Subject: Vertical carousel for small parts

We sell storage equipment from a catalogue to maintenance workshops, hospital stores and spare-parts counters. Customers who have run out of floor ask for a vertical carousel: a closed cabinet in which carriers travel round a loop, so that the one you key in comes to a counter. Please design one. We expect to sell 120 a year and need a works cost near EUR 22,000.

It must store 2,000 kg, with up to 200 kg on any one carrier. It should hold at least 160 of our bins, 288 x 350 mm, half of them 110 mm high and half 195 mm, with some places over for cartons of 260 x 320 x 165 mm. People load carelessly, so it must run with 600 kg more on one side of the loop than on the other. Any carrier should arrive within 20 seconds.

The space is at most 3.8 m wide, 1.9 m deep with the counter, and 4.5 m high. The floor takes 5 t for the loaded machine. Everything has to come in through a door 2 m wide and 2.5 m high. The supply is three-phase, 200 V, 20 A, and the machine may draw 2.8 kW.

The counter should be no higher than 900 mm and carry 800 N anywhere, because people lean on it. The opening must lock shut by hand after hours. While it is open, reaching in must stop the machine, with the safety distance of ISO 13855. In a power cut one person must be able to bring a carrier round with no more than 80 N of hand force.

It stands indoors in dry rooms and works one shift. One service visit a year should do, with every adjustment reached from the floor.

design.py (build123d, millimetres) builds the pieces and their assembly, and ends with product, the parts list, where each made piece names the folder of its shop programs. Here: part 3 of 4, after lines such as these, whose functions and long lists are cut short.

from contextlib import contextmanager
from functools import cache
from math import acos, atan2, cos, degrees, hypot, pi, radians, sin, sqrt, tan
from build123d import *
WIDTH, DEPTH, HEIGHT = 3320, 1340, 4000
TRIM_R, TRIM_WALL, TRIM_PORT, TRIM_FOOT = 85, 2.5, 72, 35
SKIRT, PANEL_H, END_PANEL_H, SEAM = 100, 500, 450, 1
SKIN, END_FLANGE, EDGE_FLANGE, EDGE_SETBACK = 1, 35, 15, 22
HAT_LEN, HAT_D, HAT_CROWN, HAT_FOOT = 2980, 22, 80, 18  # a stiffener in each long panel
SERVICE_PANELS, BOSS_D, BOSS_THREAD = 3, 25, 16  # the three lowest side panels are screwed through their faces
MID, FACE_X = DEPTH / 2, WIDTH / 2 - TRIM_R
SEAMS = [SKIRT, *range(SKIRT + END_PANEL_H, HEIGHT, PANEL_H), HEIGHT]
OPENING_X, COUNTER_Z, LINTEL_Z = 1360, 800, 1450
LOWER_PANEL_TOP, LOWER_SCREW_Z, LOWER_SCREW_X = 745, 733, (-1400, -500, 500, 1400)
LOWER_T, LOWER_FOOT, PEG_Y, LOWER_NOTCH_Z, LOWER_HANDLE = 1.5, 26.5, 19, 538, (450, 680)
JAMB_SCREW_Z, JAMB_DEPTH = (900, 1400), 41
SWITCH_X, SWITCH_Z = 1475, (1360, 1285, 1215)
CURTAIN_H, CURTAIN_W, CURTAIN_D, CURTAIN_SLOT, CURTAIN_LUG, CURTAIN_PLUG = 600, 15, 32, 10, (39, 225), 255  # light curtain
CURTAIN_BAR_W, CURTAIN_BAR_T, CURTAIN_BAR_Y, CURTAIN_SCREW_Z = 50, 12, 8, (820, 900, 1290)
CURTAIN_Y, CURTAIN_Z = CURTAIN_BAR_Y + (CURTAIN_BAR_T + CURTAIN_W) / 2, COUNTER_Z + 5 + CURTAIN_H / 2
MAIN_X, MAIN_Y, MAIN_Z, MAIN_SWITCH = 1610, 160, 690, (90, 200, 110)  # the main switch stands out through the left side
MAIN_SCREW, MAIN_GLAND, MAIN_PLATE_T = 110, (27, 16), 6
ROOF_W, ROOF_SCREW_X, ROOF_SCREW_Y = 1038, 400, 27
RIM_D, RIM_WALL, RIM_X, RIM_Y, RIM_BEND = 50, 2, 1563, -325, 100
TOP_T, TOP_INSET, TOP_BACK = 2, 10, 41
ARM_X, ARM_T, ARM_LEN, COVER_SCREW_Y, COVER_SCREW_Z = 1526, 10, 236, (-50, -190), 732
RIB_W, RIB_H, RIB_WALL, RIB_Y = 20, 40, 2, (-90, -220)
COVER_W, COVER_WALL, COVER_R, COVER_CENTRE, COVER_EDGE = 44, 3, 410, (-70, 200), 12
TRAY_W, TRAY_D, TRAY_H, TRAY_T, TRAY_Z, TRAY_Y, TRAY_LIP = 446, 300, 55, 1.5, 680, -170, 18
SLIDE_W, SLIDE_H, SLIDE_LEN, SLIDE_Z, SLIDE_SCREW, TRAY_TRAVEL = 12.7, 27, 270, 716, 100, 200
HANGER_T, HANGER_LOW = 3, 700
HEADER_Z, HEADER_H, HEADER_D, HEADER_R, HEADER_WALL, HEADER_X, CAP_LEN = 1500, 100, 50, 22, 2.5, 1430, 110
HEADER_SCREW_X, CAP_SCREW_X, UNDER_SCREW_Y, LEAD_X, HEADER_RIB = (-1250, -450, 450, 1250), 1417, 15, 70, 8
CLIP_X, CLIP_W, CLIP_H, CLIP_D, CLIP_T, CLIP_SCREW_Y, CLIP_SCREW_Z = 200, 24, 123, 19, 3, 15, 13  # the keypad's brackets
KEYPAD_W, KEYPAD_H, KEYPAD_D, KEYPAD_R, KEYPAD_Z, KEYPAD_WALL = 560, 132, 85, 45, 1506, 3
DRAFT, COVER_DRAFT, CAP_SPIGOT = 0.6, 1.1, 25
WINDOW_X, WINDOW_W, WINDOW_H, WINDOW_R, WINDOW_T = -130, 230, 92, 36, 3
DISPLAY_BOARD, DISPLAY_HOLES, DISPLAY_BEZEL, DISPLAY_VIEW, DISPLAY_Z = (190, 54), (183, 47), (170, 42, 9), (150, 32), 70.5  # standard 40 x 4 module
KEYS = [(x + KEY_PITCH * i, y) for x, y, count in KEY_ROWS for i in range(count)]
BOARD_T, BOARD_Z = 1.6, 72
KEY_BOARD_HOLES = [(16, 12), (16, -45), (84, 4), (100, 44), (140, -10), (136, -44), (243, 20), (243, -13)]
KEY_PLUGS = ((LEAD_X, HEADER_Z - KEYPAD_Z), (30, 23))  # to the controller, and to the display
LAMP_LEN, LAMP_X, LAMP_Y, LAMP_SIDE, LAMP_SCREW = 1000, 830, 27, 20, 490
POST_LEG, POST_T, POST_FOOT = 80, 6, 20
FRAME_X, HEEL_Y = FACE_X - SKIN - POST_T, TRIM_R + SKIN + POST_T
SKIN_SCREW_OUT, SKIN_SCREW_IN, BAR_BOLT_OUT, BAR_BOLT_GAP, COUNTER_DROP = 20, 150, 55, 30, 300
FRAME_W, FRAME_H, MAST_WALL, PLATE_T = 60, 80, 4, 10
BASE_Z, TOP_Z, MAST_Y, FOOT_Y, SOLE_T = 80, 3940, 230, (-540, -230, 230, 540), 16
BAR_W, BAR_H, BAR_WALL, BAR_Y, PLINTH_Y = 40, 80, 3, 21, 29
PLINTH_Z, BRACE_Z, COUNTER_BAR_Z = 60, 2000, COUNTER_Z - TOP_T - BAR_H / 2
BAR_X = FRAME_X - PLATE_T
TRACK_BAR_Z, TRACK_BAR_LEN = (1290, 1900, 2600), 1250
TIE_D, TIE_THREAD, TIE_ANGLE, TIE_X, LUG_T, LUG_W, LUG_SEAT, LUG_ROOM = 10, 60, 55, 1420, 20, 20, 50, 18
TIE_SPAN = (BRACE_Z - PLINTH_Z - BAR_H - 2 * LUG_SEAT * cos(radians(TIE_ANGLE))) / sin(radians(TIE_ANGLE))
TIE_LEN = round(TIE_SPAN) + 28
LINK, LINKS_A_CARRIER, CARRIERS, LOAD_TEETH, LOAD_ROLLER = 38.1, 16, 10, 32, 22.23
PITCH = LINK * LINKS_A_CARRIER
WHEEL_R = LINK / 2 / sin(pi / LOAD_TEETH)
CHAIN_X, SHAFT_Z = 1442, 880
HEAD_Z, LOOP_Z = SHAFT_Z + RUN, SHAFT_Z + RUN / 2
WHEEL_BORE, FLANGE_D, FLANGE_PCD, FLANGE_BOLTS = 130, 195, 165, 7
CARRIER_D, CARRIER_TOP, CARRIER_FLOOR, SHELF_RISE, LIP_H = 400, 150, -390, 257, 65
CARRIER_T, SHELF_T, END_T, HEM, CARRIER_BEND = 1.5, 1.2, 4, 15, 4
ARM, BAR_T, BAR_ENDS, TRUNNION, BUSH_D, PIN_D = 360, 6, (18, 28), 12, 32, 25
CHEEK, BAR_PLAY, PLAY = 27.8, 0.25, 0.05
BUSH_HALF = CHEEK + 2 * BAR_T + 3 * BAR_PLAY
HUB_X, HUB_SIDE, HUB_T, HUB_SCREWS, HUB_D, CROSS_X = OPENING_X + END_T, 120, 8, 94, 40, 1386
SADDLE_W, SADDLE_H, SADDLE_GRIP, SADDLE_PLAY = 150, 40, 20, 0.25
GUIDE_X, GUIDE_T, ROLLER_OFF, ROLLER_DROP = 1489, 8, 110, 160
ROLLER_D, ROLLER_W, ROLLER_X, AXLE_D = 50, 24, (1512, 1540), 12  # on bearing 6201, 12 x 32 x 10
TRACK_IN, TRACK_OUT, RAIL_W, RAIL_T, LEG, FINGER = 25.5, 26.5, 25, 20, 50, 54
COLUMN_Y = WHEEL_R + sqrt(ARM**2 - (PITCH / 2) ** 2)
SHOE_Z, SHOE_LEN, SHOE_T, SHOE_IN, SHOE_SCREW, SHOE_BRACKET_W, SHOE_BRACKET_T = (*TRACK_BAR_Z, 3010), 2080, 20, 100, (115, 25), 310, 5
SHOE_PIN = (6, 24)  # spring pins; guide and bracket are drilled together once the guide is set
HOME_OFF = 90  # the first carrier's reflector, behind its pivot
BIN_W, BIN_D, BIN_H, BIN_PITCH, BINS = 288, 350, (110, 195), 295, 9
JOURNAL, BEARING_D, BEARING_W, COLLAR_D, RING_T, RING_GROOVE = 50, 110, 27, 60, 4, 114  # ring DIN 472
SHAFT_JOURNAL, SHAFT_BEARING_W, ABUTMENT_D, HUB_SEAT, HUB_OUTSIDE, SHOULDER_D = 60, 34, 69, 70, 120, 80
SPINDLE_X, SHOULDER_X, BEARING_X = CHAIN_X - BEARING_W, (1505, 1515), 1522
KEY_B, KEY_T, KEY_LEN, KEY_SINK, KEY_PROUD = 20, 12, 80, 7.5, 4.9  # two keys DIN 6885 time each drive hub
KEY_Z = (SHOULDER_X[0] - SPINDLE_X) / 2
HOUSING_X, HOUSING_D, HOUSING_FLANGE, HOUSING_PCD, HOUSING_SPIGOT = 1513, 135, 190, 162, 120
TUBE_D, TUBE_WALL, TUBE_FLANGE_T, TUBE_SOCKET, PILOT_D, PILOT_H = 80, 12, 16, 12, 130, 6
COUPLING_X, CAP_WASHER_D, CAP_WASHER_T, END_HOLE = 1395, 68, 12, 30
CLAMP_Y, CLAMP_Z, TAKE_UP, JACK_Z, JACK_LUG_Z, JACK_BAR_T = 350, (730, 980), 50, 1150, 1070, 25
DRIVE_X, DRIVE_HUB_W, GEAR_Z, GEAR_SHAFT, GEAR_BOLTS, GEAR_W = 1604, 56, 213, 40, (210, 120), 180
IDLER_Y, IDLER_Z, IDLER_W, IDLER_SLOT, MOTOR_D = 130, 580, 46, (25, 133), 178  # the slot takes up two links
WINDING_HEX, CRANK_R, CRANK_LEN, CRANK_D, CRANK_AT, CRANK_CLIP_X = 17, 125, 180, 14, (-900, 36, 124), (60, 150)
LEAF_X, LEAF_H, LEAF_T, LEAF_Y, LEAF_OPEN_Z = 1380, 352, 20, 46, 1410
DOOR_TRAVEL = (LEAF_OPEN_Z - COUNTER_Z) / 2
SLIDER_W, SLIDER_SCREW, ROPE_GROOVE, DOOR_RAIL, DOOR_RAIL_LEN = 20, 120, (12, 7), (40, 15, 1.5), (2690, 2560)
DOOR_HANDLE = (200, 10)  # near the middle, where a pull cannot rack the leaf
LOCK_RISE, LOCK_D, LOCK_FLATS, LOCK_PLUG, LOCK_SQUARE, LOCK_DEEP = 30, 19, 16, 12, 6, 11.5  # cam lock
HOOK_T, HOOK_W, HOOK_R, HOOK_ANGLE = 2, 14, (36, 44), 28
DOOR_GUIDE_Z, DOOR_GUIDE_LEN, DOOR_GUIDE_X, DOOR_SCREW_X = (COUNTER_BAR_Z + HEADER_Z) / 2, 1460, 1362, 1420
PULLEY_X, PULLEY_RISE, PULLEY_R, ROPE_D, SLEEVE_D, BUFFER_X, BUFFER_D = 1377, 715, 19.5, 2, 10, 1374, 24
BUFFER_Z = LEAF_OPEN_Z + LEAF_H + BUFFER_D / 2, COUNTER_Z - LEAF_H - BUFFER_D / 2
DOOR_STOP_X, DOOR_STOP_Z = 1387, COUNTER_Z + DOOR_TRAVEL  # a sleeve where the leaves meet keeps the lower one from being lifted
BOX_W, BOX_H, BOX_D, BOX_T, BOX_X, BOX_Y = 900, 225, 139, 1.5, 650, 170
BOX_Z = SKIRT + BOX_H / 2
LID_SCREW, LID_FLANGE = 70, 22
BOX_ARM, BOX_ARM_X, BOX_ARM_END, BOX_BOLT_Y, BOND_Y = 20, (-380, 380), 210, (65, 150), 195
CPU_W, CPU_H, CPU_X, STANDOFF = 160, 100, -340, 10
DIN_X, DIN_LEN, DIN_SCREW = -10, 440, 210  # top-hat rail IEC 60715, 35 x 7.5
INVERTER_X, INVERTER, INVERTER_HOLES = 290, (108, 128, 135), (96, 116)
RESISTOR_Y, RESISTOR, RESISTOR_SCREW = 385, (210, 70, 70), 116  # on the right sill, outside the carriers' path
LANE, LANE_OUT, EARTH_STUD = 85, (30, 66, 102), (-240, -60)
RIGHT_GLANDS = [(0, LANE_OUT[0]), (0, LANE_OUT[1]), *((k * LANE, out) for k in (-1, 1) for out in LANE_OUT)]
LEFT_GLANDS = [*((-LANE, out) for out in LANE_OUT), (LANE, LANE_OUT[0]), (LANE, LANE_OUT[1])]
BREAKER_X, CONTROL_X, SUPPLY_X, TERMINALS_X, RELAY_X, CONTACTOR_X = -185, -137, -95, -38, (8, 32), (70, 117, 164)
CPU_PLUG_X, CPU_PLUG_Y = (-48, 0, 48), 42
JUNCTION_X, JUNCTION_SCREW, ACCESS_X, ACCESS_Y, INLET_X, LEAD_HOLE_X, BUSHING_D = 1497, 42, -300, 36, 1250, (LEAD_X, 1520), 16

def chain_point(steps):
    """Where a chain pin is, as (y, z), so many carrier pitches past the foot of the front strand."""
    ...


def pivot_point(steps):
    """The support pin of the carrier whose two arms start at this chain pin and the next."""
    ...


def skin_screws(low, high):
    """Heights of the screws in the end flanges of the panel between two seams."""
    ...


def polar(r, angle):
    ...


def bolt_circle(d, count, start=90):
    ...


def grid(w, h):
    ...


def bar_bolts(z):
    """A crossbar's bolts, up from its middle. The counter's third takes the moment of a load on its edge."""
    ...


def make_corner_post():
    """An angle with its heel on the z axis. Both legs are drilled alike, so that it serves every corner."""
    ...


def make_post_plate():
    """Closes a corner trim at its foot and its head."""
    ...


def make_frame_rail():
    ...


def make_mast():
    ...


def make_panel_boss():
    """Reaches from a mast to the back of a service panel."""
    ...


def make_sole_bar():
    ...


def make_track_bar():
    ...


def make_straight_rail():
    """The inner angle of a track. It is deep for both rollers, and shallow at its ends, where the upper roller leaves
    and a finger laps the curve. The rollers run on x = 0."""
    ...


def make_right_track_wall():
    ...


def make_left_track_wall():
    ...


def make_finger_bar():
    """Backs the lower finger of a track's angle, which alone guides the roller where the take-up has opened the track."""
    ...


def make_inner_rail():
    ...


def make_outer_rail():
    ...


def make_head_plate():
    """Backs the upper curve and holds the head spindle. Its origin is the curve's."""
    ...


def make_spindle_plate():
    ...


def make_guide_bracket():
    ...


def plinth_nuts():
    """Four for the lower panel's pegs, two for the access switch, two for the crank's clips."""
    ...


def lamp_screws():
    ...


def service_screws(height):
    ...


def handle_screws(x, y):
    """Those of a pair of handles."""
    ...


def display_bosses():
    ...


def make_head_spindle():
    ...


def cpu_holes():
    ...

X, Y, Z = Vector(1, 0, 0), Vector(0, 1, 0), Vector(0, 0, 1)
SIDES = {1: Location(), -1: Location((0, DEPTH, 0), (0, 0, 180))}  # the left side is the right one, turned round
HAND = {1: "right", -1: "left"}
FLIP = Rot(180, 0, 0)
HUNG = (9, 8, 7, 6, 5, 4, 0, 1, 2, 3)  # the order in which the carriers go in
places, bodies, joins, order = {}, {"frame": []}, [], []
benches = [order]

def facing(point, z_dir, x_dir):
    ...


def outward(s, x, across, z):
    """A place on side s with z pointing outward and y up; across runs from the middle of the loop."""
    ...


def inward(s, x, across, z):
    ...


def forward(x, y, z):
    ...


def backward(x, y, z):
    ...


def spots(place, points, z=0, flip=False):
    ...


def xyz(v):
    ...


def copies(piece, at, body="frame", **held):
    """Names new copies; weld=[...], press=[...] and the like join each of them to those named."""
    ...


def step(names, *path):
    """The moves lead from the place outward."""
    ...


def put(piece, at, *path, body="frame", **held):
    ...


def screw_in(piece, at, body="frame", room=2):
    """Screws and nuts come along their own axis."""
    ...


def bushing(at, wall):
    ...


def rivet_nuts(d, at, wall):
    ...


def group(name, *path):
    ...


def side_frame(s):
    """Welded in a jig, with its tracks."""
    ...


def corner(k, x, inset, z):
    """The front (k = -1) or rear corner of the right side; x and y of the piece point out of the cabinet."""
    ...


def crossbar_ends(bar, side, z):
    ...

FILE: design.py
def crossbar_screws(side, z):
    for s in (1, -1):
        screw_in("Cap screw M10x16", [side * facing((s * (FRAME_X + POST_T), BAR_BOLT_OUT, z + dz), s * X, Y) for dz in bar_bolts(z)])


def tie_places(bay, s):
    """The lower lug, the upper lug, the rod and its seats; the four rods make a cross on the back."""
    seat, run = polar(LUG_SEAT, 90 + TIE_ANGLE), polar(TIE_SPAN, TIE_ANGLE)
    start = TIE_X - 2 * seat.X - run.X if bay else -TIE_X
    lower = Location((0, DEPTH - BAR_Y - 10, (PLINTH_Z, BRACE_Z)[bay] + BAR_H / 2), (0, 0, 90 - 90 * s)) * Pos(start, 0, 0)
    upper = lower * Location((2 * seat.X + run.X, 0, 2 * seat.Y + run.Y), (0, 180, 0))
    on_seat = Location((seat.X, 0, seat.Y), (0, 90 - TIE_ANGLE, 0))
    arch = on_seat * Rot(90, 0, 0) * Pos(0, 0, -LUG_W / 2)
    return lower * arch, upper * arch, lower * on_seat * Pos(0, 0, (TIE_SPAN - TIE_LEN) / 2), [lug * on_seat * FLIP for lug in (lower, upper)]


def put_crossbar(piece, side, y, z):
    rear = side is SIDES[-1]
    lugs = {PLINTH_Z: [(0, 0)], BRACE_Z: [(0, 1), (1, 0)], TOP_Z: [(1, 1)]}
    with group(f"{'rear' if rear else 'front'} crossbar {z}", Y * (150 if rear else -150)):
        bar = put(piece, side * Pos(0, y, z), Z * 100)
        crossbar_ends(bar, side, z)
        for bay, end in lugs[z] if rear else ():
            put("Tie lug", [tie_places(bay, s)[end] for s in (1, -1)], Z * (50 - 100 * end), weld=bar)
        if rear and z == PLINTH_Z:
            bushing(side * forward(INLET_X, y - BAR_W / 2, z), bar)
            bushing(side * backward(INLET_X, y + BAR_W / 2, z), bar)
        if z == HEADER_Z:
            bushing(forward(LEAD_HOLE_X[0], y - BAR_W / 2, z), bar)
            bushing(backward(LEAD_HOLE_X[1], y + BAR_W / 2, z), bar)
            rivet_nuts(4, [Pos(x, LAMP_Y, z - BAR_H / 2) * FLIP for x in lamp_screws()], bar)
            rivet_nuts(5, [backward(k * DOOR_SCREW_X, y + BAR_W / 2, z) for k in (-1, 1)], bar)
        if z == TOP_Z:
            rivet_nuts(5, spots(side, [(k * ROOF_W + x, ROOF_SCREW_Y) for k in (-1, 0, 1) for x in (-ROOF_SCREW_X, ROOF_SCREW_X)], z + BAR_H / 2), bar)
        if piece == "Plinth":
            put("Box arm", [facing((BOX_X + x, 0, SKIRT), Z, Y) for x in BOX_ARM_X], Y * 50, weld=bar)
            rivet_nuts(4, spots(side, plinth_nuts(), SKIRT), bar)


def bracing():
    front, rear = SIDES[1], SIDES[-1]
    for piece, side, y, z in (("Plinth", front, PLINTH_Y, PLINTH_Z), ("Top crossbar", front, BAR_Y, TOP_Z), ("Rear crossbar", rear, PLINTH_Y, PLINTH_Z), ("Rear crossbar", rear, BAR_Y + 10, BRACE_Z), ("Top crossbar", rear, BAR_Y, TOP_Z)):
        put_crossbar(piece, side, y, z)
        crossbar_screws(side, z)
    for bay in (0, 1):
        for s in (1, -1):
            rod, seats = tie_places(bay, s)[2:]
            with group(f"{HAND[s]} tie rod {bay + 1}", -s * Y * 30):
                put("Tie rod", rod, Z * 100)
                for seat in seats:
                    put("Nut M10", seat * Pos(0, 0, -LUG_T) * FLIP, seat.z_axis.direction * 50)
            for seat in seats:
                put("Nut M10", seat, seat.z_axis.direction * 15)


def bearing(kind, at, way, inner, outer):
    step(copies(f"{kind} inner ring", at, inner) + copies(f"{kind} outer ring", at, outer), way)


def end_washer(at, body):
    put("End washer", at, at.z_axis.direction * 100, body=body)
    screw_in("Bolt M12x30", at * Pos(0, 0, CAP_WASHER_T), body, 100)


def take_up(s):
    """The lower bearing and the lower curve: a jack screw pushes them down, four bolts clamp them."""
    out, curve = s * X * 150, SHAFT_Z - ROLLER_DROP
    clamps = [(k * CLAMP_Y, z) for k in (-1, 1) for z in CLAMP_Z]
    with group(f"{HAND[s]} take-up", -Z * (FINGER + 1), -out * 2):
        plate = put("Take-up plate", outward(s, BAR_X, ROLLER_OFF, curve), out)
        for rail in ("Inner rail", "Outer rail"):
            put(rail, outward(s, BAR_X - RAIL_T, ROLLER_OFF, curve) * Rot(0, 0, 180), -out, weld=plate)
        put("Jack lug", SIDES[s] * facing((FRAME_X + 25, MID, JACK_LUG_Z), Z, Y), out, weld=plate)
        put("Nut M16", spots(outward(s, BAR_X, 0, 0), clamps, flip=True), -out, weld=plate)
        housing = put("Bearing housing", outward(s, BAR_X, 0, SHAFT_Z), -out)
        screw_in("Bolt M10x20", spots(outward(s, BAR_X, 0, SHAFT_Z), bolt_circle(HOUSING_PCD, 4, 45), -PLATE_T, True))
        bearing("Shaft bearing", outward(s, BEARING_X, 0, SHAFT_Z), -out, "shaft", "frame")
        put("Snap ring", outward(s, BEARING_X - RING_T, 0, SHAFT_Z), -out, snap=housing)
        if s > 0:
            idler = outward(1, DRIVE_X, IDLER_Y, IDLER_Z)
            step(copies("Idler sleeve", idler) + copies("Idler", idler, "idler"), X * 100)
            put("Bolt M20x100", idler * Pos(0, 0, IDLER_W / 2 + 2.5), X * 110)
            put("Washer M20", inward(1, BAR_X, IDLER_Y, IDLER_Z), -X * 40)
            screw_in("Lock nut M20", inward(1, BAR_X - 3, IDLER_Y, IDLER_Z), room=10)
    put("Washer M16", spots(outward(s, FRAME_X + PLATE_T, 0, 0), clamps), out)
    screw_in("Bolt M16x40", spots(outward(s, FRAME_X + PLATE_T + 3, 0, 0), clamps))
    put("Nut M16", SIDES[s] * Pos(FRAME_X + 25, MID, JACK_Z + JACK_BAR_T), Z * 20)
    screw_in("Bolt M16x150", SIDES[s] * Pos(FRAME_X + 25, MID, JACK_LUG_Z + 20 + 150))


def pin_body(k, s):
    return {4: f"{HAND[s]} head wheel", 9: "shaft"}.get(k % CARRIERS, "front strand" if k % CARRIERS < 4 else "rear strand")


def carrier_body(k):
    return f"carrier {k + 1}"


def arm_body(k, lead):
    return f"carrier {k + 1} {'leading' if lead else 'trailing'} arm"


def at_pivot(s, x, k):
    return outward(s, x, s * (pivot_point(k).X - MID), pivot_point(k).Y)


def on_chain(s, x, k, toward):
    return facing((s * x, *tuple(chain_point(k))[:2]), X, (0, toward.X, toward.Y))


def each_carrier(piece, place, way, body=carrier_body):
    return step([name for k in range(CARRIERS) for name in copies(piece, place(k), body(k))], way)


def arm_bars(s, flank):
    """The bars on one flank of the chain, put on from inboard: the leading arms' lie against the attachments, the trailing arms' outside them."""
    for lead in (0, 1)[::flank]:
        x = CHAIN_X + flank * (CHEEK + (2 - lead) * (BAR_T + BAR_PLAY) - BAR_T / 2)
        each_carrier("Arm bar", lambda k: on_chain(s, x, k + lead, pivot_point(k) - chain_point(k + lead)), -s * X * 150, lambda k: arm_body(k, lead))


def support_pin_group(s, k):
    """A support pin with its guide plate and both rollers; its rollers go into the track from inboard."""
    out, body, rollers = s * X * 150, carrier_body(k), at_pivot(s, GUIDE_X + GUIDE_T, k) * Pos(ROLLER_OFF, 0, 0)
    with group(f"{HAND[s]} support pin {k + 1}", -out * 2):
        pin = put("Support pin", at_pivot(s, HUB_X, k), out, body=body)
        plate = put("Guide plate", at_pivot(s, GUIDE_X, k), out, body=body, weld=pin)
        axles = [put(piece, rollers * Pos(0, -drop, 0), out, body=body, weld=plate) for piece, drop in (("Short axle", 0), ("Long axle", ROLLER_DROP))]
        for name, axle, x, drop in zip(("upper", "lower"), axles, ROLLER_X, (0, ROLLER_DROP)):
            at = at_pivot(s, x, k) * Pos(ROLLER_OFF, -drop, 0)
            with group(f"{HAND[s]} {name} roller {k + 1}", out):
                roller = put("Roller", at, out, body=body)
                put("Roller bearing", at * Pos(0, 0, -5), out, body=body, snap=roller)
            put("Axle ring", at * Pos(0, 0, 5), out, body=body, snap=axle)


def load_wheels(s):
    out, head, axis, wheel = s * X * 150, outward(s, SPINDLE_X, 0, HEAD_Z), outward(s, SPINDLE_X, 0, SHAFT_Z), f"{HAND[s]} head wheel"
    with group(wheel, -out):
        hub = put("Head hub", head, out, body=wheel)
        for k in (0, 1):
            bearing("Bearing", head * Pos(0, 0, k * BEARING_W), out, "frame", wheel)
        put("Snap ring", head * Pos(0, 0, 2 * BEARING_W), out, body=wheel, snap=hub)
        put("Load sprocket", outward(s, CHAIN_X, 0, HEAD_Z), out, body=wheel)
        screw_in("Bolt M12x40", spots(head, bolt_circle(FLANGE_PCD, FLANGE_BOLTS), -5, True), wheel)
    end_washer(head * FLIP, "frame")
    with group(f"{HAND[s]} drive wheel", -out * 2):
        stub = put("Drive spindle" if s > 0 else "Tail spindle", axis, out, body="shaft", press=[f"Shaft bearing inner ring-{1 + (s < 0)}"])
        for turn in (0, 180):
            at = axis * Rot(0, 0, turn) * facing((HUB_SEAT / 2 - KEY_SINK, 0, KEY_Z), X, Z)
            put("Key", at, at.z_axis.direction * 15, body="shaft")
        put("Drive hub", axis, -out, body="shaft", press=stub)  # heated to 200 C and shrunk on
        put("Load sprocket", outward(s, CHAIN_X, 0, SHAFT_Z), out * 2, body="shaft")
    beyond = outward(s, BEARING_X + SHAFT_BEARING_W, 0, SHAFT_Z)
    if s > 0:
        put("Wheel spacer", beyond, out, body="shaft")
    else:
        end_washer(beyond, "shaft")


def chain_loop(s):
    """Built up piece by piece on the side frame, from the tracks inward."""
    out = s * X * 150
    for k in range(CARRIERS):
        support_pin_group(s, k)
    arm_bars(s, 1)
    each_carrier("Load bush", lambda k: at_pivot(s, CHAIN_X, k), -out)
    load_wheels(s)
    chain = copies("Load chain", outward(1, s * CHAIN_X, 0, SHAFT_Z))
    links = [name for k in range(CARRIERS) for name in copies("Chain attachment", on_chain(s, CHAIN_X, k, Vector(1 if k > 4 else -1, 0)), pin_body(k, s))]
    benches[-1].append({"put": chain + links, "in_place": "threaded"})
    arm_bars(s, -1)
    for flank in (1, -1):
        clips = each_carrier("Pin clip", lambda k: facing((s * (CHAIN_X + flank * BUSH_HALF), *tuple(chain_point(k))[:2]), s * flank * X, -Z), Z * 20, lambda k: pin_body(k, s))
        joins.extend([clip, link, "snap"] for clip, link in zip(clips, links))
    for k in range(CARRIERS):
        with group(f"{HAND[s]} hub {k + 1}", -out):
            flange = put("Hub flange", at_pivot(s, HUB_X, k), out, body=carrier_body(k))
            put("Hub tube", at_pivot(s, HUB_X, k), out, body=carrier_body(k), weld=flange)
    each_carrier("Bolt M8x50", lambda k: at_pivot(s, CROSS_X, k) * facing((0, HUB_D / 2, 0), Y, X), Z * 52)
    each_carrier("Lock nut M8", lambda k: at_pivot(s, CROSS_X, k) * facing((0, -HUB_D / 2, 0), -Y, X), -Z * 15)
    for way in (1, -1):
        shoe = outward(s, CHAIN_X, 0, LOOP_Z) * Rot(0, 90 - 90 * way, 0)
        guide = put("Chain guide", shoe, shoe.x_axis.direction * -20, -out)
        face, screws = outward(s, CHAIN_X - SHOE_T / 2, 0, 0), [(way * SHOE_SCREW[0], z + k * SHOE_SCREW[1]) for z in SHOE_Z for k in (-1, 1)]
        put("Wide washer", spots(face, screws, flip=True), -out)
        put("Bolt M8x40", spots(face, screws, -2, True), -out)
        screw_in("Lock nut M8", spots(face, screws, SHOE_T + SHOE_BRACKET_T))
        put("Guide pin", spots(face, [(way * SHOE_SCREW[0], z) for z in SHOE_Z], (SHOE_T + SHOE_BRACKET_T - SHOE_PIN[1]) / 2), -out, press=guide)


def sides_and_shaft():
    """The right side is stood up and takes one pilot of the middle shaft; the left side is pushed on to the other."""
    for s in (1, -1):
        with group(f"{HAND[s]} side"):
            side_frame(s)
            take_up(s)
            chain_loop(s)
    step(["@right side"], Z * 100)
    with group("middle shaft", -X * 50):
        tube = put("Shaft tube", outward(1, 0, 0, SHAFT_Z), Z * 100, body="shaft")
        for s in (1, -1):
            put("Shaft flange", outward(s, COUPLING_X - TUBE_FLANGE_T, 0, SHAFT_Z), s * X * 50, body="shaft", weld=tube)
    for s in (1, -1):
        if s < 0:
            step(["@left side"], -X * 100)
        for y, z in bolt_circle(FLANGE_PCD, FLANGE_BOLTS):
            put("Bolt M12x70", outward(s, COUPLING_X - TUBE_FLANGE_T, y, SHAFT_Z + z) * FLIP, -s * X * 150, Vector(0, s * y, z), body="shaft")

def drive():
    gear = outward(1, BAR_X, 0, GEAR_Z)
    step([copies(piece, gear)[0] for piece in ("Gearbox", "Motor", "Brake", "Brake lever", "Encoder", "Motor shaft")] + copies("Gearbox shaft", gear, "pinion"), -X * 300)
    screw_in("Bolt M12x30", spots(gear, grid(*GEAR_BOLTS), PLATE_T))
    for piece, locking, seat, z, body in (("Pinion", "Pinion", "Gearbox shaft-1", GEAR_Z, "pinion"), ("Drive sprocket", "Wheel", "Drive spindle-1", SHAFT_Z, "shaft")):
        wheel = put(piece, outward(1, DRIVE_X, 0, z), X * 100, body=body)
        put(f"{locking} locking assembly", outward(1, DRIVE_X - DRIVE_HUB_W / 2, 0, z), X * 100, body=body, clamp=[seat, *wheel])
    order.append({"put": copies("Drive chain", outward(1, DRIVE_X, 0, SHAFT_Z)), "in_place": "threaded"})


def carrier(k):
    """It comes in from the front, over the shaft where that is in its way, and is set down on its two hub flanges."""
    body, at = carrier_body(k), Pos(0, *tuple(pivot_point(k))[:2])
    ends = [inward(s, HUB_X, s * (pivot_point(k).X - MID), pivot_point(k).Y) for s in (1, -1)]
    with group(f"carrier {k + 1}", Z * (140 if k == 8 else SADDLE_GRIP + 5), -Y * (pivot_point(k).X + CARRIER_D)):
        tray = put("Carrier tray", at, Z * 100, body=body)
        shelf = put("Carrier shelf", at, -Y * 450, body=body, weld=tray)  # spot welds
        for s, end in zip((1, -1), ends):
            plate = put("Carrier end", end, s * X * 50, body=body, weld=tray + shelf)
            put("Hub saddle", end * Pos(0, 0, -HUB_T), s * X * 50, body=body, weld=plate)
    for end in ends:
        screw_in("Button screw M8x12", spots(end, grid(HUB_SCREWS, HUB_SCREWS), END_T), body, 100)
    if k == 0:
        put("Reflector", at * facing((-HUB_X, HOME_OFF, 0), -X, Y), -X * 20, body=body, glue=plate)


def of_carrier(piece, k):
    return f"{piece}-{HUNG.index(k) + 1}"


def goods(k, below, above):
    """A piece for each place of the lower level; tall bins fill the upper level, and some hold the pieces named."""
    body, at = carrier_body(k), Pos(0, *tuple(pivot_point(k))[:2])
    row = [(BIN_PITCH * (i - BINS // 2), 0) for i in range(BINS)]
    floor, shelf = CARRIER_FLOOR + CARRIER_T, CARRIER_FLOOR + SHELF_RISE + SHELF_T
    over_lip = (Z * (LIP_H + 5), -Y * 700)
    for piece, spot in zip(below, row):
        put(piece, spots(at, [spot], floor), *over_lip, body=body, rests=[of_carrier("Carrier tray", k)])
    on_shelf = [of_carrier("Carrier shelf", k)]
    put("Tall bin", spots(at, [spot for i, spot in enumerate(row) if i not in above], shelf), *over_lip, body=body, rests=on_shelf)
    for i, piece in above.items():
        with group(f"bin {i + 1} of {body}", *over_lip):
            full = put("Tall bin", spots(at, [row[i]], shelf), Z * 200, body=body, rests=on_shelf)
            put(piece, spots(at, [row[i]], shelf + 2), Z * 200, body=body, rests=full)


def counter():
    top = COUNTER_Z - TOP_T
    with group("counter", -Y * 150):
        bar = put("Counter crossbar", Pos(0, BAR_Y, COUNTER_BAR_Z), Z * 100)
        crossbar_ends(bar, SIDES[1], COUNTER_BAR_Z)
        rivet_nuts(5, [forward(x, SKIN, LOWER_SCREW_Z) for x in LOWER_SCREW_X], bar)
        rivet_nuts(5, [backward(k * DOOR_SCREW_X, BAR_Y + BAR_W / 2, COUNTER_BAR_Z) for k in (-1, 1)], bar)
        rivet_nuts(4, [backward(JUNCTION_X + k * JUNCTION_SCREW, BAR_Y + BAR_W / 2, COUNTER_BAR_Z) for k in (-1, 1)], bar)
        arms = put("Counter arm", [facing((s * (ARM_X + ARM_T / 2), 0, COUNTER_BAR_Z), X, Y) for s in (1, -1)], -Y * 50, weld=bar)
        ribs = put("Counter rib", [Pos(0, y, top - RIB_H / 2) for y in RIB_Y], Z * 50, weld=arms)
        sheet = put("Counter top", Pos(0, 0, top), Z * 50, weld=bar + ribs)
        put("Counter rim", Pos(0, 0, COUNTER_Z - RIM_D / 2), -Z * 100, weld=sheet)
        put("Tray hanger", [facing((s * (TRAY_W / 2 + SLIDE_W + HANGER_T / 2), TRAY_Y, SLIDE_Z), X, Y) for s in (1, -1)], -Z * 50, weld=ribs)
    crossbar_screws(SIDES[1], COUNTER_BAR_Z)
    slide_holes = [(k * SLIDE_SCREW, 0) for k in (-1, 1)]
    slides = [facing((s * (TRAY_W / 2 + SLIDE_W), TRAY_Y, SLIDE_Z), -s * X, -Y) for s in (1, -1)]
    for slide in slides:
        step(copies("Slide channel", slide) + copies("Slide runner", slide, "tray"), -Z * 50)
        screw_in("Button screw M4x6", spots(slide, slide_holes, -HANGER_T, True))
    put("Tray", Pos(0, TRAY_Y, TRAY_Z), -Z * 100, body="tray")
    for slide in slides:
        screw_in("Button screw M4x6", spots(slide, slide_holes, SLIDE_W + TRAY_T), "tray")


def bracket_covers():
    for s in (1, -1):
        put(f"{HAND[s].title()} bracket cover", facing((s * ARM_X, 0, COUNTER_Z - RIM_D), -X, -Y) * Rot(-s * COVER_DRAFT, 0, 0) * Pos(0, 0, s * (COVER_WALL - COVER_W / 2)), -Z * 60)
        screw_in("Button screw M5x10", [facing((s * (ARM_X - COVER_WALL), y, COVER_SCREW_Z), -s * X, Y) for y in COVER_SCREW_Y])


def put_panel(piece, at, length):
    away = at.z_axis.direction * -60
    if length < HAT_LEN:
        put(piece, at, away)
        return
    with group(f"{piece.lower()} {len(places.get(piece, [])) + 1}", away):
        sheet = put(piece, at, away)
        put("Panel stiffener", at * Pos(0, 0, SKIN), -away, weld=sheet)  # spot welds


def end_screws(wall, length, low, high):
    """They hold the panel between two seams to the posts, through its end flanges."""
    for end in (1, -1):
        screw_in("Button screw M5x6", [wall * facing((end * length / 2, z, SKIN_SCREW_OUT), end * X, Y) for z in skin_screws(low, high)])


def header():
    """Crossbar, panel and bar are screwed together on the bench, and go in as one."""
    bar, keypad = forward(0, 0, HEADER_Z), forward(0, 0, KEYPAD_Z)
    with group("keypad"):
        housing = put("Keypad housing", keypad, -Y * 100)
        put("Display window", keypad * Pos(WINDOW_X, 0, KEYPAD_D - WINDOW_T + 1), -Y * 20, glue=housing)
        put("Display", keypad * Pos(WINDOW_X, 0, DISPLAY_Z - BOARD_T), Y * 100)
        with group("key board", Y * 100):
            board = put("Key board", keypad * Pos(0, 0, BOARD_Z - BOARD_T), -Y * 20)
            put("Keypad key", spots(keypad, KEYS, BOARD_Z), -Y * 20, solder=board)
        screw_in("Tapping screw 2.9x9.5", spots(keypad, KEY_BOARD_HOLES, BOARD_Z - BOARD_T, True) + spots(keypad, display_bosses(), DISPLAY_Z - BOARD_T, True))
    with group("header bar"):
        profile = put("Header bar", bar, -Y * 100)
        bushing(backward(LEAD_X, 0, HEADER_Z), profile)
        bushing(forward(LEAD_X, -HEADER_D, HEADER_Z), profile)
        for s in (1, -1):
            put("Header cap", forward(s * HEADER_X, 0, HEADER_Z) * Rot(0, 0, 90 - 90 * s), s * X * 40)
        screw_in("Tapping screw 2.9x13", [Pos(s * CAP_SCREW_X, -UNDER_SCREW_Y, HEADER_Z - HEADER_H / 2) * FLIP for s in (1, -1)])
        put("Keypad bracket", spots(keypad, [(s * CLIP_X, 0) for s in (1, -1)], HEADER_D), -Y * 30)
        screw_in("Tapping screw 4.2x9.5", spots(keypad, grid(2 * CLIP_X, 2 * CLIP_SCREW_Y), HEADER_D + CLIP_T))
    with group("header", -Y * 150):
        put_crossbar("Header crossbar", SIDES[1], BAR_Y, HEADER_Z)
        put_panel("Header panel", backward(0, 0, (LINTEL_Z + SEAMS[4]) / 2), 2 * FACE_X)
        step(["@header bar"], -Y * 100)
        screw_in("Button screw M5x12", [backward(x, BAR_Y - BAR_W / 2 + BAR_WALL, HEADER_Z) for x in HEADER_SCREW_X], room=BAR_W + 50)
    crossbar_screws(SIDES[1], HEADER_Z)
    end_screws(backward(0, 0, 0), 2 * FACE_X, *SEAMS[3:5])
    door_screws(HEADER_Z)
    step(["@keypad"], -Y * 100)
    out = HEADER_D + CLIP_SCREW_Z
    screw_in("Pan screw M3x8", [Pos(s * CLIP_X, -out, KEYPAD_Z - KEYPAD_H / 2 + (out - 3) * tan(radians(2 * DRAFT))) * FLIP for s in (1, -1)])
    lamp = Pos(0, LAMP_Y, HEADER_Z - BAR_H / 2) * FLIP
    put("Lamp", spots(lamp, [(s * LAMP_X, 0) for s in (1, -1)]), -Z * 25)
    screw_in("Button screw M4x8", spots(lamp, [(x, 0) for x in lamp_screws()], 3), room=40)


def jambs():
    middle, reveal = (COUNTER_Z + LINTEL_Z) / 2, OPENING_X + SKIN
    for s, unit in ((1, "Curtain receiver"), (-1, "Curtain sender")):
        with group(f"{HAND[s]} jamb", -Y * 450):
            put(f"{HAND[s].title()} jamb", facing((s * FACE_X, 0, middle), Y, -s * X), -Y * 50)
            with group(f"{HAND[s]} light curtain", s * X * 20, Y * 60):
                put("Curtain bar", facing((s * reveal, CURTAIN_BAR_Y, CURTAIN_Z), Z, s * X), -Y * 50)
                put(unit, facing((s * reveal, CURTAIN_Y - CURTAIN_W / 2, CURTAIN_Z), s * Z, s * X), Y * 50)
                screw_in("Button screw M4x12", [backward(s * (reveal + CURTAIN_LUG[0]), CURTAIN_Y - CURTAIN_W / 2 + 3, CURTAIN_Z + k * CURTAIN_LUG[1]) for k in (-1, 1)])
            screw_in("Button screw M4x10", [facing((s * OPENING_X, CURTAIN_BAR_Y, z), -s * X, Y) for z in CURTAIN_SCREW_Z])
            if s > 0:
                for piece, z in zip(("Stop button", "Selector switch", "Key switch"), SWITCH_Z):
                    put(piece, forward(SWITCH_X, 0, z), -Y * 60)
                put("Switch nut", [backward(SWITCH_X, SKIN, z) for z in SWITCH_Z], Y * 60)
        screw_in("Button screw M5x6", [facing((s * FACE_X, SKIN_SCREW_OUT, z), s * X, Y) for z in JAMB_SCREW_Z])


def handles(x, y, z, sheet, body="frame"):
    put("Bow handle", [forward(s * x, y, z) for s in (1, -1)], -Y * 50, body=body)
    screw_in("Button screw M4x8", [backward(along, y + sheet, z) for along, _ in handle_screws(x, 0)], body, 30)


def door_lock():
    lock = forward(0, LEAF_Y + 0.5, LEAF_OPEN_Z + LOCK_RISE)
    step(copies("Lock barrel", lock, "upper leaf") + copies("Lock plug", lock, "door lock"), -Y * 30)
    screw_in("Barrel nut", lock * Pos(0, 0, -SKIN) * FLIP, "upper leaf")
    put("Lock hook", lock * Pos(0, 0, -LOCK_DEEP - HOOK_T), Y * 20, body="door lock")
    behind = lock * Pos(0, 0, -LOCK_DEEP - HOOK_T) * FLIP
    put("Washer M4", behind, Y * 20, body="door lock")
    screw_in("Button screw M4x6", behind * Pos(0, 0, 0.8), "door lock")


def door_screws(z):
    screw_in("Button screw M5x12", [backward(s * DOOR_SCREW_X, LEAF_Y - 0.5, z) for s in (1, -1)])


def door():
    """Built flat, and lowered behind the counter before the header crossbar closes the front."""
    slot, face = LEAF_Y + LEAF_T / 2, LEAF_Y + 0.5
    leaves = {"upper leaf": ("Door leaf", "Upper door rail", LEAF_OPEN_Z + LEAF_H / 2), "lower leaf": ("Lower door leaf", "Door rail", COUNTER_Z - LEAF_H / 2)}
    studs = {s: Pos(s * (PULLEY_X - PULLEY_R), slot, LEAF_OPEN_Z + LEAF_H) for s in (1, -1)}
    for body, (piece, rail, z) in leaves.items():
        with group(body):
            pan = put(piece, backward(0, face, z), Y * 50, body=body)
            put(rail, backward(0, face + SKIN + DOOR_RAIL[1] / 2, z), Y * 50, body=body, weld=pan)
            for s in (1, -1):
                slider = facing((s * LEAF_X, slot, z), s * X, -s * Z)
                put("Door slider", slider, s * X * 30, body=body)
                screw_in("Button screw M4x12", spots(slider, [(k * SLIDER_SCREW, 1) for k in (-1, 1)], -SKIN, True), body)
                if body == "upper leaf":  # the studs set the ropes' length
                    with group(f"{HAND[s]} rope end", Z * 30):
                        put("Rope stud", studs[s], Z * 30, body=body)
                        put("Nut M3", studs[s], -Z * 20, body=body)
                    screw_in("Nut M3", studs[s] * Pos(0, 0, -SKIN) * FLIP, body)
                else:  # the eyes are bolted through slider and leaf
                    eye = facing((s * (LEAF_X + SLIDER_W - ROPE_GROOVE[1]), slot + 1, z), s * X, Z)
                    put("Rope eye", eye, s * X * 20, body=body)
                    screw_in("Button screw M4x25", eye * Pos(0, 0, 3), body)
                    put("Lock nut M4", slider * Pos(0, 1, -SKIN) * FLIP, -s * X * 10, body=body)
            if body == "upper leaf":
                handles(DOOR_HANDLE[0], face, LEAF_OPEN_Z + DOOR_HANDLE[1], SKIN, body)
                door_lock()
    axles = []
    with group("door", Y * 13, Z * 420, -Y * 500):
        put("Door guide", Pos(DOOR_GUIDE_X, JAMB_DEPTH, DOOR_GUIDE_Z), X * 50)
        step([f"@{body}" for body in leaves], -X * 50)
        put("Door guide", Location((-DOOR_GUIDE_X, JAMB_DEPTH, DOOR_GUIDE_Z), (0, 180, 0)), -X * 50)
        for s in (1, -1):
            for piece, x, z, body in (*(("Door buffer", BUFFER_X, z, "frame") for z in BUFFER_Z), ("Door pulley", PULLEY_X, DOOR_GUIDE_Z + PULLEY_RISE, f"{HAND[s]} pulley")):
                axles.append((s * x, z))
                with group(f"door sleeve {len(axles)}", Z * (120 if z > DOOR_GUIDE_Z else -120)):
                    put(piece, backward(s * x, slot, z), Y * 30, body=body)
                    put("Door sleeve", backward(s * x, slot, z), Y * 30)
        screw_in("Button screw M6x40", [backward(x, LEAF_Y + LEAF_T + 3.5, z) for x, z in axles])
        screw_in("Lock nut M6", [forward(x, JAMB_DEPTH, z) for x, z in axles])
        for s in (1, -1):  # the lower leaf's stops; their screws point back, clear of the light curtain
            put("Door sleeve", backward(s * DOOR_STOP_X, slot, DOOR_STOP_Z), -s * X * 40)
        screw_in("Button screw M6x40", [forward(s * DOOR_STOP_X, JAMB_DEPTH, DOOR_STOP_Z) for s in (1, -1)])
        screw_in("Lock nut M6", [backward(s * DOOR_STOP_X, LEAF_Y + LEAF_T + 3.5, DOOR_STOP_Z) for s in (1, -1)])
    door_screws(COUNTER_BAR_Z)


def controls():
    box = forward(BOX_X, BOX_Y, BOX_Z)
    with group("control box", Z * 20, -Y * 600):
        shell = put("Control box", box, -Y * 200)
        put("Standoff", spots(box, cpu_holes()), Y * 20, press=shell)
        put("Earth stud", box * Pos(*EARTH_STUD, 0), Y * 20, press=shell)
        screw_in("Nut M5", box * Pos(*EARTH_STUD, BOX_T))
        put("Controller board", box * Pos(CPU_X, 0, STANDOFF), -Y * 200)
        screw_in("Pan screw M3x8", spots(box, cpu_holes(), STANDOFF + BOARD_T))
        rail = put("DIN rail", box * Pos(DIN_X, 0, BOX_T), -Y * 200)
        for piece, xs in (("Breaker", [BREAKER_X]), ("Control breaker", [CONTROL_X]), ("Power supply", [SUPPLY_X]), ("Terminal block", [TERMINALS_X]), ("Safety relay", RELAY_X), ("Contactor", CONTACTOR_X)):
            put(piece, spots(box, [(x, 0) for x in xs], BOX_T), -Y * 200, snap=rail)
        screw_in("Tapping screw 4.2x9.5", spots(box, [(DIN_X + k * DIN_SCREW, 0) for k in (-1, 1)], BOX_T + 1))
        put("Inverter", box * Pos(INVERTER_X, 0, BOX_T), -Y * 200)
        screw_in("Tapping screw 4.2x13", spots(box * Pos(INVERTER_X, 0, BOX_T), grid(*INVERTER_HOLES), 4))
        for s, glands in ((1, RIGHT_GLANDS), (-1, LEFT_GLANDS)):
            walls = [box * facing((s * BOX_W / 2, up, out), s * X, Y) for up, out in glands]
            put("Cable gland", walls, s * X * 20)
            put("Gland nut", [wall * Pos(0, 0, -BOX_T) * FLIP for wall in walls], -s * X * 15)
    bond = facing((BOX_X + BOX_ARM_X[0], BOND_Y, SKIRT), Z, -X)
    put("Cable lug", bond, Z * 20)
    screw_in("Bolt M6x10", bond * Pos(0, 0, 1.5))
    put("Bolt M6x10", [Pos(BOX_X + x, y, SKIRT + BOX_T) for x in BOX_ARM_X for y in BOX_BOLT_Y], Z * 11, -Y * 250)
    put("Control lid", backward(BOX_X, BOX_Y - BOX_D - 2 * BOX_T, BOX_Z), -Y * 100)
    for s in (1, -1):
        screw_in("Tapping screw 4.2x9.5", [box * facing((s * (BOX_W / 2 + BOX_T), k * LID_SCREW, BOX_D - 10), s * X, Y) for k in (-1, 1)])
    access = Pos(ACCESS_X, ACCESS_Y, SKIRT)
    put("Access switch", access, Z * 50)
    screw_in("Button screw M4x8", spots(access, [(-20, 0), (20, 0)], 3))
    junction = backward(JUNCTION_X, BAR_Y + BAR_W / 2, COUNTER_BAR_Z)
    put("Junction box", junction, Y * 50)
    screw_in("Button screw M4x8", spots(junction, [(k * JUNCTION_SCREW, 0) for k in (-1, 1)], 4))
    home = COLUMN_Y - HOME_OFF, TRACK_BAR_Z[0]
    put("Reference switch", inward(-1, BAR_X - 4, *home), -X * 50)
    put("Thin nut M12x1", outward(-1, FRAME_X, *home), -X * 40)
    resistor = inward(1, FRAME_X, RESISTOR_Y, BASE_Z)
    put("Braking resistor", resistor, -X * 50)
    screw_in("Button screw M5x8", spots(resistor, [(k * RESISTOR_SCREW, 0) for k in (-1, 1)], 2))
    main = outward(-1, MAIN_X, MID - MAIN_Y, MAIN_Z)
    put("Main switch", main, -X * 100)
    screw_in("Button screw M5x10", spots(main, [(0, k * MAIN_SCREW) for k in (-1, 1)], 4))
    seats = [Pos(CRANK_AT[0] + x, CRANK_AT[1], SKIRT) for x in CRANK_CLIP_X]
    clips = put("Crank clip", seats, Z * 30)
    screw_in("Button screw M4x8", [at * Pos(0, 0, 0.8) for at in seats], room=40)
    put("Hand crank", Pos(*CRANK_AT), Z * 40, snap=clips)


def skin():
    sides = {s: SIDES[s] * facing((WIDTH / 2, MID, 0), -X, -Y) for s in (1, -1)}
    walls = [(wall, "Side", DEPTH - 2 * TRIM_R, SERVICE_PANELS) for wall in sides.values()]
    walls += [(SIDES[-1] * backward(0, 0, 0), "Long", 2 * FACE_X, 0), (backward(0, 0, 0), "Long", 2 * FACE_X, 4)]
    for wall, kind, length, first in walls:
        for low, high in zip(SEAMS[first:], SEAMS[first + 1 :]):
            put_panel(f"{kind} panel" if high - low == PANEL_H else f"{kind} end panel", wall * Pos(0, (low + high) / 2, 0), length)
            end_screws(wall, length, low, high)
    bracket_covers()
    roofs = [Pos(k * ROOF_W, MID, TOP_Z + BAR_H / 2) for k in (-1, 0, 1)]
    put("Roof panel", roofs, Z * 50)
    screw_in("Button screw M5x8", [at for roof in roofs for at in spots(roof, grid(2 * ROOF_SCREW_X, DEPTH - 2 * ROOF_SCREW_Y), SKIN)])
    trims = [SIDES[s] * corner(k, FACE_X, TRIM_R, TRIM_FOOT) for s in (1, -1) for k in (-1, 1)]
    for trim in trims:
        put("Corner trim", trim, trim.x_axis.direction * 100 if abs(trim.x_axis.direction.X) > 0.5 else trim.y_axis.direction * 100)
    port = [tuple(polar(TRIM_PORT, 45))[:2]]
    for trim in trims:
        put("Bolt M6x20", spots(trim, port, -PLATE_T, True), -Z * 20.5, (trim.x_axis.direction + trim.y_axis.direction) * 50)
    screw_in("Bolt M6x20", [at for trim in trims for at in spots(trim, port, HEIGHT - TRIM_FOOT)])
    for s, wall in sides.items():  # the service panels come last, and are the first to come off
        for piece, low, high in zip(("Service end panel", "Service panel" if s > 0 else "Switch panel", "Service panel"), SEAMS, SEAMS[1:]):
            at = wall * Pos(0, (low + high) / 2, 0)
            put(piece, at, s * X * 130)
            screw_in("Panel screw", spots(at, service_screws(high - low), flip=True))
    screw_in("Cap screw M4x8", [Pos(x, PEG_Y, SKIRT) for x in LOWER_SCREW_X])  # their heads are the pegs
    with group("lower panel", Z * 5, -Y * 18.5, -Z * 75, -Y * 400):
        put("Lower panel", backward(0, SKIN - LOWER_T, (SKIRT + LOWER_PANEL_TOP) / 2), Y * 50)
        handles(LOWER_HANDLE[0], SKIN - LOWER_T, LOWER_HANDLE[1], LOWER_T)
    screw_in("Button screw M5x8", [forward(x, SKIN - LOWER_T, LOWER_SCREW_Z) for x in LOWER_SCREW_X])


def assemble():
    sides_and_shaft()
    bracing()
    drive()
    for k in HUNG:
        carrier(k)
        if k == 9:
            goods(k, ["Low bin"] * 6 + ["Low carton"] * 3, {1: "Parts box", 3: "Parts box", 6: "Carton"})
    counter()
    door()
    jambs()
    header()
    controls()
    goods(0, ["Low carton"] * 3 + ["Low bin"] * 6, {1: "Parts box", 2: "Carton", 3: "Carton", 4: "Parts box", 6: "Parts box", 7: "Parts box"})
    skin()


# Cables
def cable(d, *corners, finish="black rubber"):
    """Straight from corner to corner, with bends of a little over three diameters."""
    p = [Vector(q) for q in corners]
    ways = [(b - a).normalized() for a, b in zip(p, p[1:])]
    through = [(p[0], ways[0])]
    for q, a, b in zip(p[1:], ways, ways[1:]):
        back = 3.3 * d * tan(radians(a.get_angle(b) / 2))
        through += [(q - a * back, a), (q + b * back, b)]
    return {"d": d, "finish": finish, "through": [["frame", xyz(q), xyz(way)] for q, way in through + [(p[-1], ways[-1])]]}


def in_box(x, up, out):
    return BOX_X + x, BOX_Y - out, BOX_Z + up


def through_gland(s, up, out, *end):
    """From outside the box along a lane to a terminal at (x, up, out)."""
    return in_box(s * (BOX_W / 2 + 70), up, out), in_box(end[0], up, out), in_box(*end)


def jumper(d, up, out, a, b):
    """A bow of wire in the box between two terminals at (x, up)."""
    return cable(d, in_box(*a, out), in_box(a[0], up, out), in_box(b[0], up, out), in_box(*b, out), finish="blue rubber")


def door_rope(s):
    slot, pulley = LEAF_Y + LEAF_T / 2, DOOR_GUIDE_Z + PULLEY_RISE
    over = [["frame", xyz((s * (PULLEY_X + polar(PULLEY_R, a).X), slot, pulley + polar(PULLEY_R, a).Y)), xyz((s * sin(radians(a)), 0, -cos(radians(a))))] for a in (180, 135, 90, 45, 0)]
    return {"d": ROPE_D, "finish": "steel", "through": [["upper leaf", [s * (PULLEY_X - PULLEY_R), slot, LEAF_OPEN_Z + LEAF_H + 24], [0, 0, 1]], *over, ["lower leaf", [s * (LEAF_X + SLIDER_W - ROPE_GROOVE[1] + ROPE_D), slot + 1, COUNTER_Z - LEAF_H / 2 + 18], [0, 0, -1]]]}


def wiring():
    near, half, far = LANE_OUT
    plugs, edge, board = [CPU_X + x for x in CPU_PLUG_X], CPU_PLUG_Y + 4, STANDOFF + BOARD_T + 5
    inverter, motor_x, terminal_y, terminal_z = INVERTER_X - INVERTER[0] / 2, BAR_X - GEAR_W / 2, MID - 340, GEAR_Z + 115
    sockets, row, top = [JUNCTION_X + x for x in (-24, -8, 8, 24)], BAR_Y + BAR_W / 2 + 27, COUNTER_BAR_Z + 40
    upper, lower, home_y = BOX_Z + LANE, BOX_Z - LANE, MID - COLUMN_Y + HOME_OFF
    plug_x, plug_y = KEY_PLUGS[1]
    lamp_y, lamp_z, lamp_ends = LAMP_Y - 4, HEADER_Z - BAR_H / 2 - 9, (LAMP_X - LAMP_SCREW + 10, LAMP_X + LAMP_SCREW - 10)
    curtain, curtain_z = OPENING_X + SKIN + CURTAIN_D + 14, CURTAIN_Z - CURTAIN_PLUG
    main_x, main_z, line_y, load_y = -MAIN_X - MAIN_GLAND[1], MAIN_Z - MAIN_SWITCH[1] / 2 - 22, MAIN_Y + MAIN_GLAND[0], MAIN_Y - MAIN_GLAND[0]
    resistor_y, outside = MID + RESISTOR_Y - RESISTOR[0] / 2, BOX_X + BOX_W / 2 + 70
    (main, second, brake), (stop, guard) = CONTACTOR_X, RELAY_X
    runs = [
        cable(12, (-INLET_X, DEPTH + 10, PLINTH_Z), (-INLET_X, 450, PLINTH_Z), (-1450, line_y, 140), (main_x, line_y, 140), (main_x, line_y, main_z)),
        cable(12, (main_x, load_y, main_z), (main_x, load_y, 140), (-1450, load_y, 140), (-1300, BOX_Y - near, lower), *through_gland(-1, -LANE, near, BREAKER_X, -42.5, near)[1:]),
        cable(11, (motor_x - 25, terminal_y, terminal_z), (motor_x - 25, BOX_Y - half - 20, terminal_z), (1340, BOX_Y - half - 20, terminal_z), (1220, BOX_Y - half, BOX_Z), in_box(inverter + INVERTER[0], 0, half)),
        cable(7, (motor_x + 25, terminal_y, terminal_z), (motor_x + 25, BOX_Y - far, terminal_z), (1260, BOX_Y - far, terminal_z), *through_gland(1, LANE, far, brake, 39, near)),
        cable(6, (motor_x - 45, MID - 515, GEAR_Z), (1380, MID - 515, GEAR_Z), *through_gland(1, LANE, near, plugs[2], edge, board)),
        cable(6, (LEAD_HOLE_X[0], BOARD_T - BOARD_Z, HEADER_Z), (LEAD_HOLE_X[0], BAR_Y, HEADER_Z), (200, BAR_Y, HEADER_Z + 20), (1380, BAR_Y, HEADER_Z + 20), (LEAD_HOLE_X[1], BAR_Y, HEADER_Z), (LEAD_HOLE_X[1], 110, HEADER_Z), (LEAD_HOLE_X[1], 110, upper), *through_gland(1, LANE, half, plugs[1], edge, board)),
        cable(6, (lamp_ends[1], lamp_y, lamp_z), (1345, lamp_y, lamp_z), (1357, lamp_y, lamp_z + 4), (1455, lamp_y, lamp_z + 4), (1455, 122, lamp_z + 4), (1455, 122, 520), (1415, 122, 420), (1415, 122, lower), (1300, BOX_Y - far, lower), *through_gland(1, -LANE, far, SUPPLY_X, -45, 50)[1:]),
        cable(6, *((s * x, lamp_y, z) for s, way in ((1, 1), (-1, -1)) for x, z in ((lamp_ends[0], lamp_z), (lamp_ends[0] - 30, lamp_z), (lamp_ends[0] - 60, lamp_z + 5))[::way])),
        cable(9, (sockets[3], 59, COUNTER_BAR_Z - 30), (sockets[3], 59, 160), (1300, 100, 160), *through_gland(1, -LANE, near, TERMINALS_X, -30, 20)),
        cable(6, (-BAR_X - 36, home_y, TRACK_BAR_Z[0]), (-BAR_X - 58, home_y, TRACK_BAR_Z[0]), (-BAR_X - 58, home_y, upper), (-BAR_X - 58, 260, upper), (-1450, BOX_Y - half, upper), *through_gland(-1, LANE, half, plugs[0], edge, board)[1:]),
        cable(6, (ACCESS_X + 14, ACCESS_Y, SKIRT + 15), (ACCESS_X + 100, ACCESS_Y, SKIRT + 15), *through_gland(-1, -LANE, half, stop, -50, 60)),
        cable(2, *((x, -out, KEYPAD_Z + y) for x, y, out in ((-42, 0, DISPLAY_Z - BOARD_T), (-42, 0, BOARD_Z - 14), (plug_x, plug_y, BOARD_Z - 14), (plug_x, plug_y, BOARD_Z - BOARD_T))), finish="grey rubber"),
        cable(6, (curtain, CURTAIN_Y, curtain_z), (sockets[3], CURTAIN_Y, curtain_z), (sockets[3], row, curtain_z), (sockets[3], row, top)),
        cable(6, (-curtain, CURTAIN_Y, curtain_z), (-1450, CURTAIN_Y, curtain_z), (-1450, BOX_Y - near, curtain_z), (-1450, BOX_Y - near, upper + 40), (-1380, BOX_Y - near, upper), in_box(30 - BOX_W / 2, LANE, near), in_box(70 - BOX_W / 2, LANE, 12), in_box(TERMINALS_X, LANE, 12), in_box(TERMINALS_X, 30, 12)),
        cable(7, (FRAME_X - 50, resistor_y, BASE_Z), (FRAME_X - 50, 400, BASE_Z), (outside, 200, BASE_Z), (outside, 200, BOX_Z), (outside, BOX_Y - near, BOX_Z), in_box(inverter + INVERTER[0], 0, near)),
        cable(6, (FRAME_X - 25, resistor_y, BASE_Z), (FRAME_X - 25, 330, BASE_Z), (outside, BOX_Y - half, BASE_Z), *through_gland(1, -LANE, half, main - 12, -39, 50)),
    ]
    runs += [cable(4, (SWITCH_X, 48, z), (SWITCH_X, row, z), (x, row, z - 50), (x, row, top)) for x, z in zip(sockets[2::-1], SWITCH_Z)]
    runs += [
        jumper(6, 70, 45, (BREAKER_X, 42.5), (main, 39)),
        jumper(6, -62, 45, (main, -39), (second, -39)),
        cable(6, in_box(second, 39, 45), in_box(second, 65, 45), in_box(inverter - 30, 65, 60), in_box(inverter - 30, 0, 60), in_box(inverter, 0, 60)),
        jumper(4, -56, 25, (second + 12, -39), (brake, -39)),
        jumper(4, 60, 20, (BREAKER_X + 18, 42.5), (CONTROL_X - 6, 42.5)),
        jumper(4, -60, 45, (CONTROL_X, -42.5), (SUPPLY_X - 12, -45)),
        cable(4, in_box(brake + 12, -39, 15), in_box(brake + 12, -56, 15), in_box(inverter - 20, -56, 15), in_box(inverter - 20, -20, 15), in_box(inverter, -20, 15), finish="blue rubber"),
        jumper(4, 66, 20, (SUPPLY_X + 10, 45), (stop - 5, 50)),
        jumper(4, 66, 12, (stop + 5, 50), (main - 12, 39)),
        jumper(4, 66, 40, (stop + 5, 50), (guard - 5, 50)),
        jumper(4, 66, 33, (guard + 5, 50), (brake - 12, 39)),
        cable(4, in_box(guard, 50, 50), in_box(guard, 76, 50), in_box(inverter - 16, 76, 50), in_box(inverter - 16, 25, 50), in_box(inverter, 25, 50), finish="yellow rubber"),
        jumper(4, 56, 25, (main + 12, 39), (second - 12, 39)),
        jumper(4, -66, 24, (TERMINALS_X + 20, -30), (stop, -50)),
        jumper(4, -72, 12, (TERMINALS_X + 10, -30), (guard, -50)),
        jumper(4, -70, board, (SUPPLY_X - 10, -45), (plugs[2], -edge)),
        jumper(4, -98, board, (TERMINALS_X - 20, -30), (plugs[1], -edge)),
        cable(4, in_box(plugs[0], -edge, board), in_box(plugs[0], -104, board), in_box(inverter - 30, -104, 60), in_box(inverter - 30, -30, 60), in_box(inverter, -30, 60), finish="grey rubber"),
        cable(3, in_box(EARTH_STUD[0], EARTH_STUD[1] - 2.5, 9), in_box(EARTH_STUD[0], -LANE + 6, near), finish="green rubber"),
        *(cable(3, in_box(EARTH_STUD[0] + 2.5, EARTH_STUD[1], 8), in_box(EARTH_STUD[0] + 25, EARTH_STUD[1], 8), in_box(EARTH_STUD[0] + 25, up, 8), in_box(x, up, 8), in_box(x, end, 8), finish="green rubber") for x, up, end in ((SUPPLY_X, -92, -45), (inverter + 20, -98, -51))),
        cable(6, in_box(*EARTH_STUD, 12), in_box(*EARTH_STUD, far), in_box(EARTH_STUD[0] - 60, -LANE, far), in_box(-BOX_W / 2 - 70, -LANE, far), in_box(-BOX_W / 2 - 70, -LANE + 25, near), (BOX_X - BOX_W / 2 - 70, BOND_Y, lower + 25), (BOX_X + BOX_ARM_X[0] - 50, BOND_Y, SKIRT + 3), (BOX_X + BOX_ARM_X[0] - 22, BOND_Y, SKIRT + 3), finish="green rubber"),
    ]
    return runs + [door_rope(s) for s in (1, -1)]


def mechanism():
    """One index step: half a turn of the shaft lifts the front strand by a carrier, and the loop is as before."""

    def joint(name, kind, on, at, axis, **more):
        return {"name": name, "type": kind, "on": on, "moves": name, "at": xyz(at), "axis": xyz(axis), **more}

    def across(point):
        return CHAIN_X, point.X, point.Y

    joints = [
        joint("shaft", "hinge", "frame", (0, MID, SHAFT_Z), -X, range=[0, 180]),  # it turns without end, both ways, five turns a lap
        joint("pinion", "hinge", "frame", (DRIVE_X, MID, GEAR_Z), -X),
        joint("idler", "hinge", "frame", (DRIVE_X, MID + IDLER_Y, IDLER_Z), -X),
        *[joint(f"{HAND[s]} head wheel", "hinge", "frame", (s * CHAIN_X, MID, HEAD_Z), -X) for s in (1, -1)],
        joint("front strand", "slide", "frame", (0, MID - WHEEL_R, SHAFT_Z), Z, range=[0, PITCH]),
        joint("rear strand", "slide", "frame", (0, MID + WHEEL_R, HEAD_Z), -Z, range=[0, PITCH]),
        joint("tray", "slide", "frame", (0, TRAY_Y, SLIDE_Z), -Y, range=[0, TRAY_TRAVEL]),
        joint("upper leaf", "slide", "frame", (0, LEAF_Y + LEAF_T / 2, LEAF_OPEN_Z), -Z, range=[0, DOOR_TRAVEL]),
        joint("lower leaf", "slide", "frame", (0, LEAF_Y + LEAF_T / 2, COUNTER_Z), Z, range=[0, DOOR_TRAVEL]),
        joint("door lock", "hinge", "upper leaf", (0, LEAF_Y, LEAF_OPEN_Z + LOCK_RISE), -Y, range=[0, 90], after={"upper leaf": DOOR_TRAVEL}, holds_by=["Lock plug-1", "Lock barrel-1"]),
        *[joint(f"{HAND[s]} pulley", "hinge", "frame", (s * PULLEY_X, LEAF_Y + LEAF_T / 2, DOOR_GUIDE_Z + PULLEY_RISE), Y) for s in (1, -1)],
    ]
    loops, followers = [], []
    for k in range(CARRIERS):
        lead = int(k % 5 == 4)  # a carrier that leaves a turn has only its leading arm on a straight strand
        strand, wheel = pin_body(k + lead, 1), pin_body(k + 1 - lead, 1)
        joints += [  # in a lap the arms go once round the level carrier; the ranges are those of one step
            joint(arm_body(k, lead), "hinge", strand, across(chain_point(k + lead)), X, range=[-67, 1]),
            joint(carrier_body(k), "hinge", arm_body(k, lead), across(pivot_point(k)), X, range=[-1, 67]),
            joint(arm_body(k, 1 - lead), "hinge", wheel, across(chain_point(k + 1 - lead)), X, range=[-2, 67]),
        ]
        loops.append({"between": [arm_body(k, 1 - lead), carrier_body(k)], "at": xyz(across(pivot_point(k))), "axis": xyz(X)})
        left = 1 - lead  # the side whose lower roller is clear of its dead point in this step
        rail = f"Inner rail-{1 + 2 * left + (k > 4)}" if k % 5 > 2 else f"Straight rail-{3 if k > 4 else 4}"
        followers.append({"joint": carrier_body(k), "between": [f"Roller-{2 * (left * CARRIERS + k + 1)}", rail], "toward": 1 if strand == "front strand" else -1})
    return joints, loops, followers


def made(name, material, finish):
    return {name: {"folder": name.lower().replace(" ", "_").replace("-", "_"), "material": material, "finish": finish}}


def bought(name, what, material, finish, grams, *threads, **more):
    return {name: {"bought": what, "material": material, "finish": finish, "grams": grams, **({"threads": list(threads)} if threads else {}), **more}}


def thread(male, d, pitch, start, end, at=(0, 0)):
    return {"male": male, "d": d, "pitch": pitch, "from": xyz((*at, start)), "to": xyz((*at, end))}


if __name__ == "__main__":
    assemble()
    frame_rail = make_frame_rail()
    sole_bar = make_sole_bar()
    mast = make_mast()
    panel_boss = make_panel_boss()
    corner_post = make_corner_post()
    post_plate = make_post_plate()
    track_bar = make_track_bar()

    head_plate = make_head_plate()
    inner_rail = make_inner_rail()
    outer_rail = make_outer_rail()
    straight_rail = make_straight_rail()
    finger_bar = make_finger_bar()
    right_track_wall = make_right_track_wall()
    left_track_wall = make_left_track_wall()
    spindle_plate = make_spindle_plate()
    head_spindle = make_head_spindle()
    guide_bracket = make_guide_bracket()
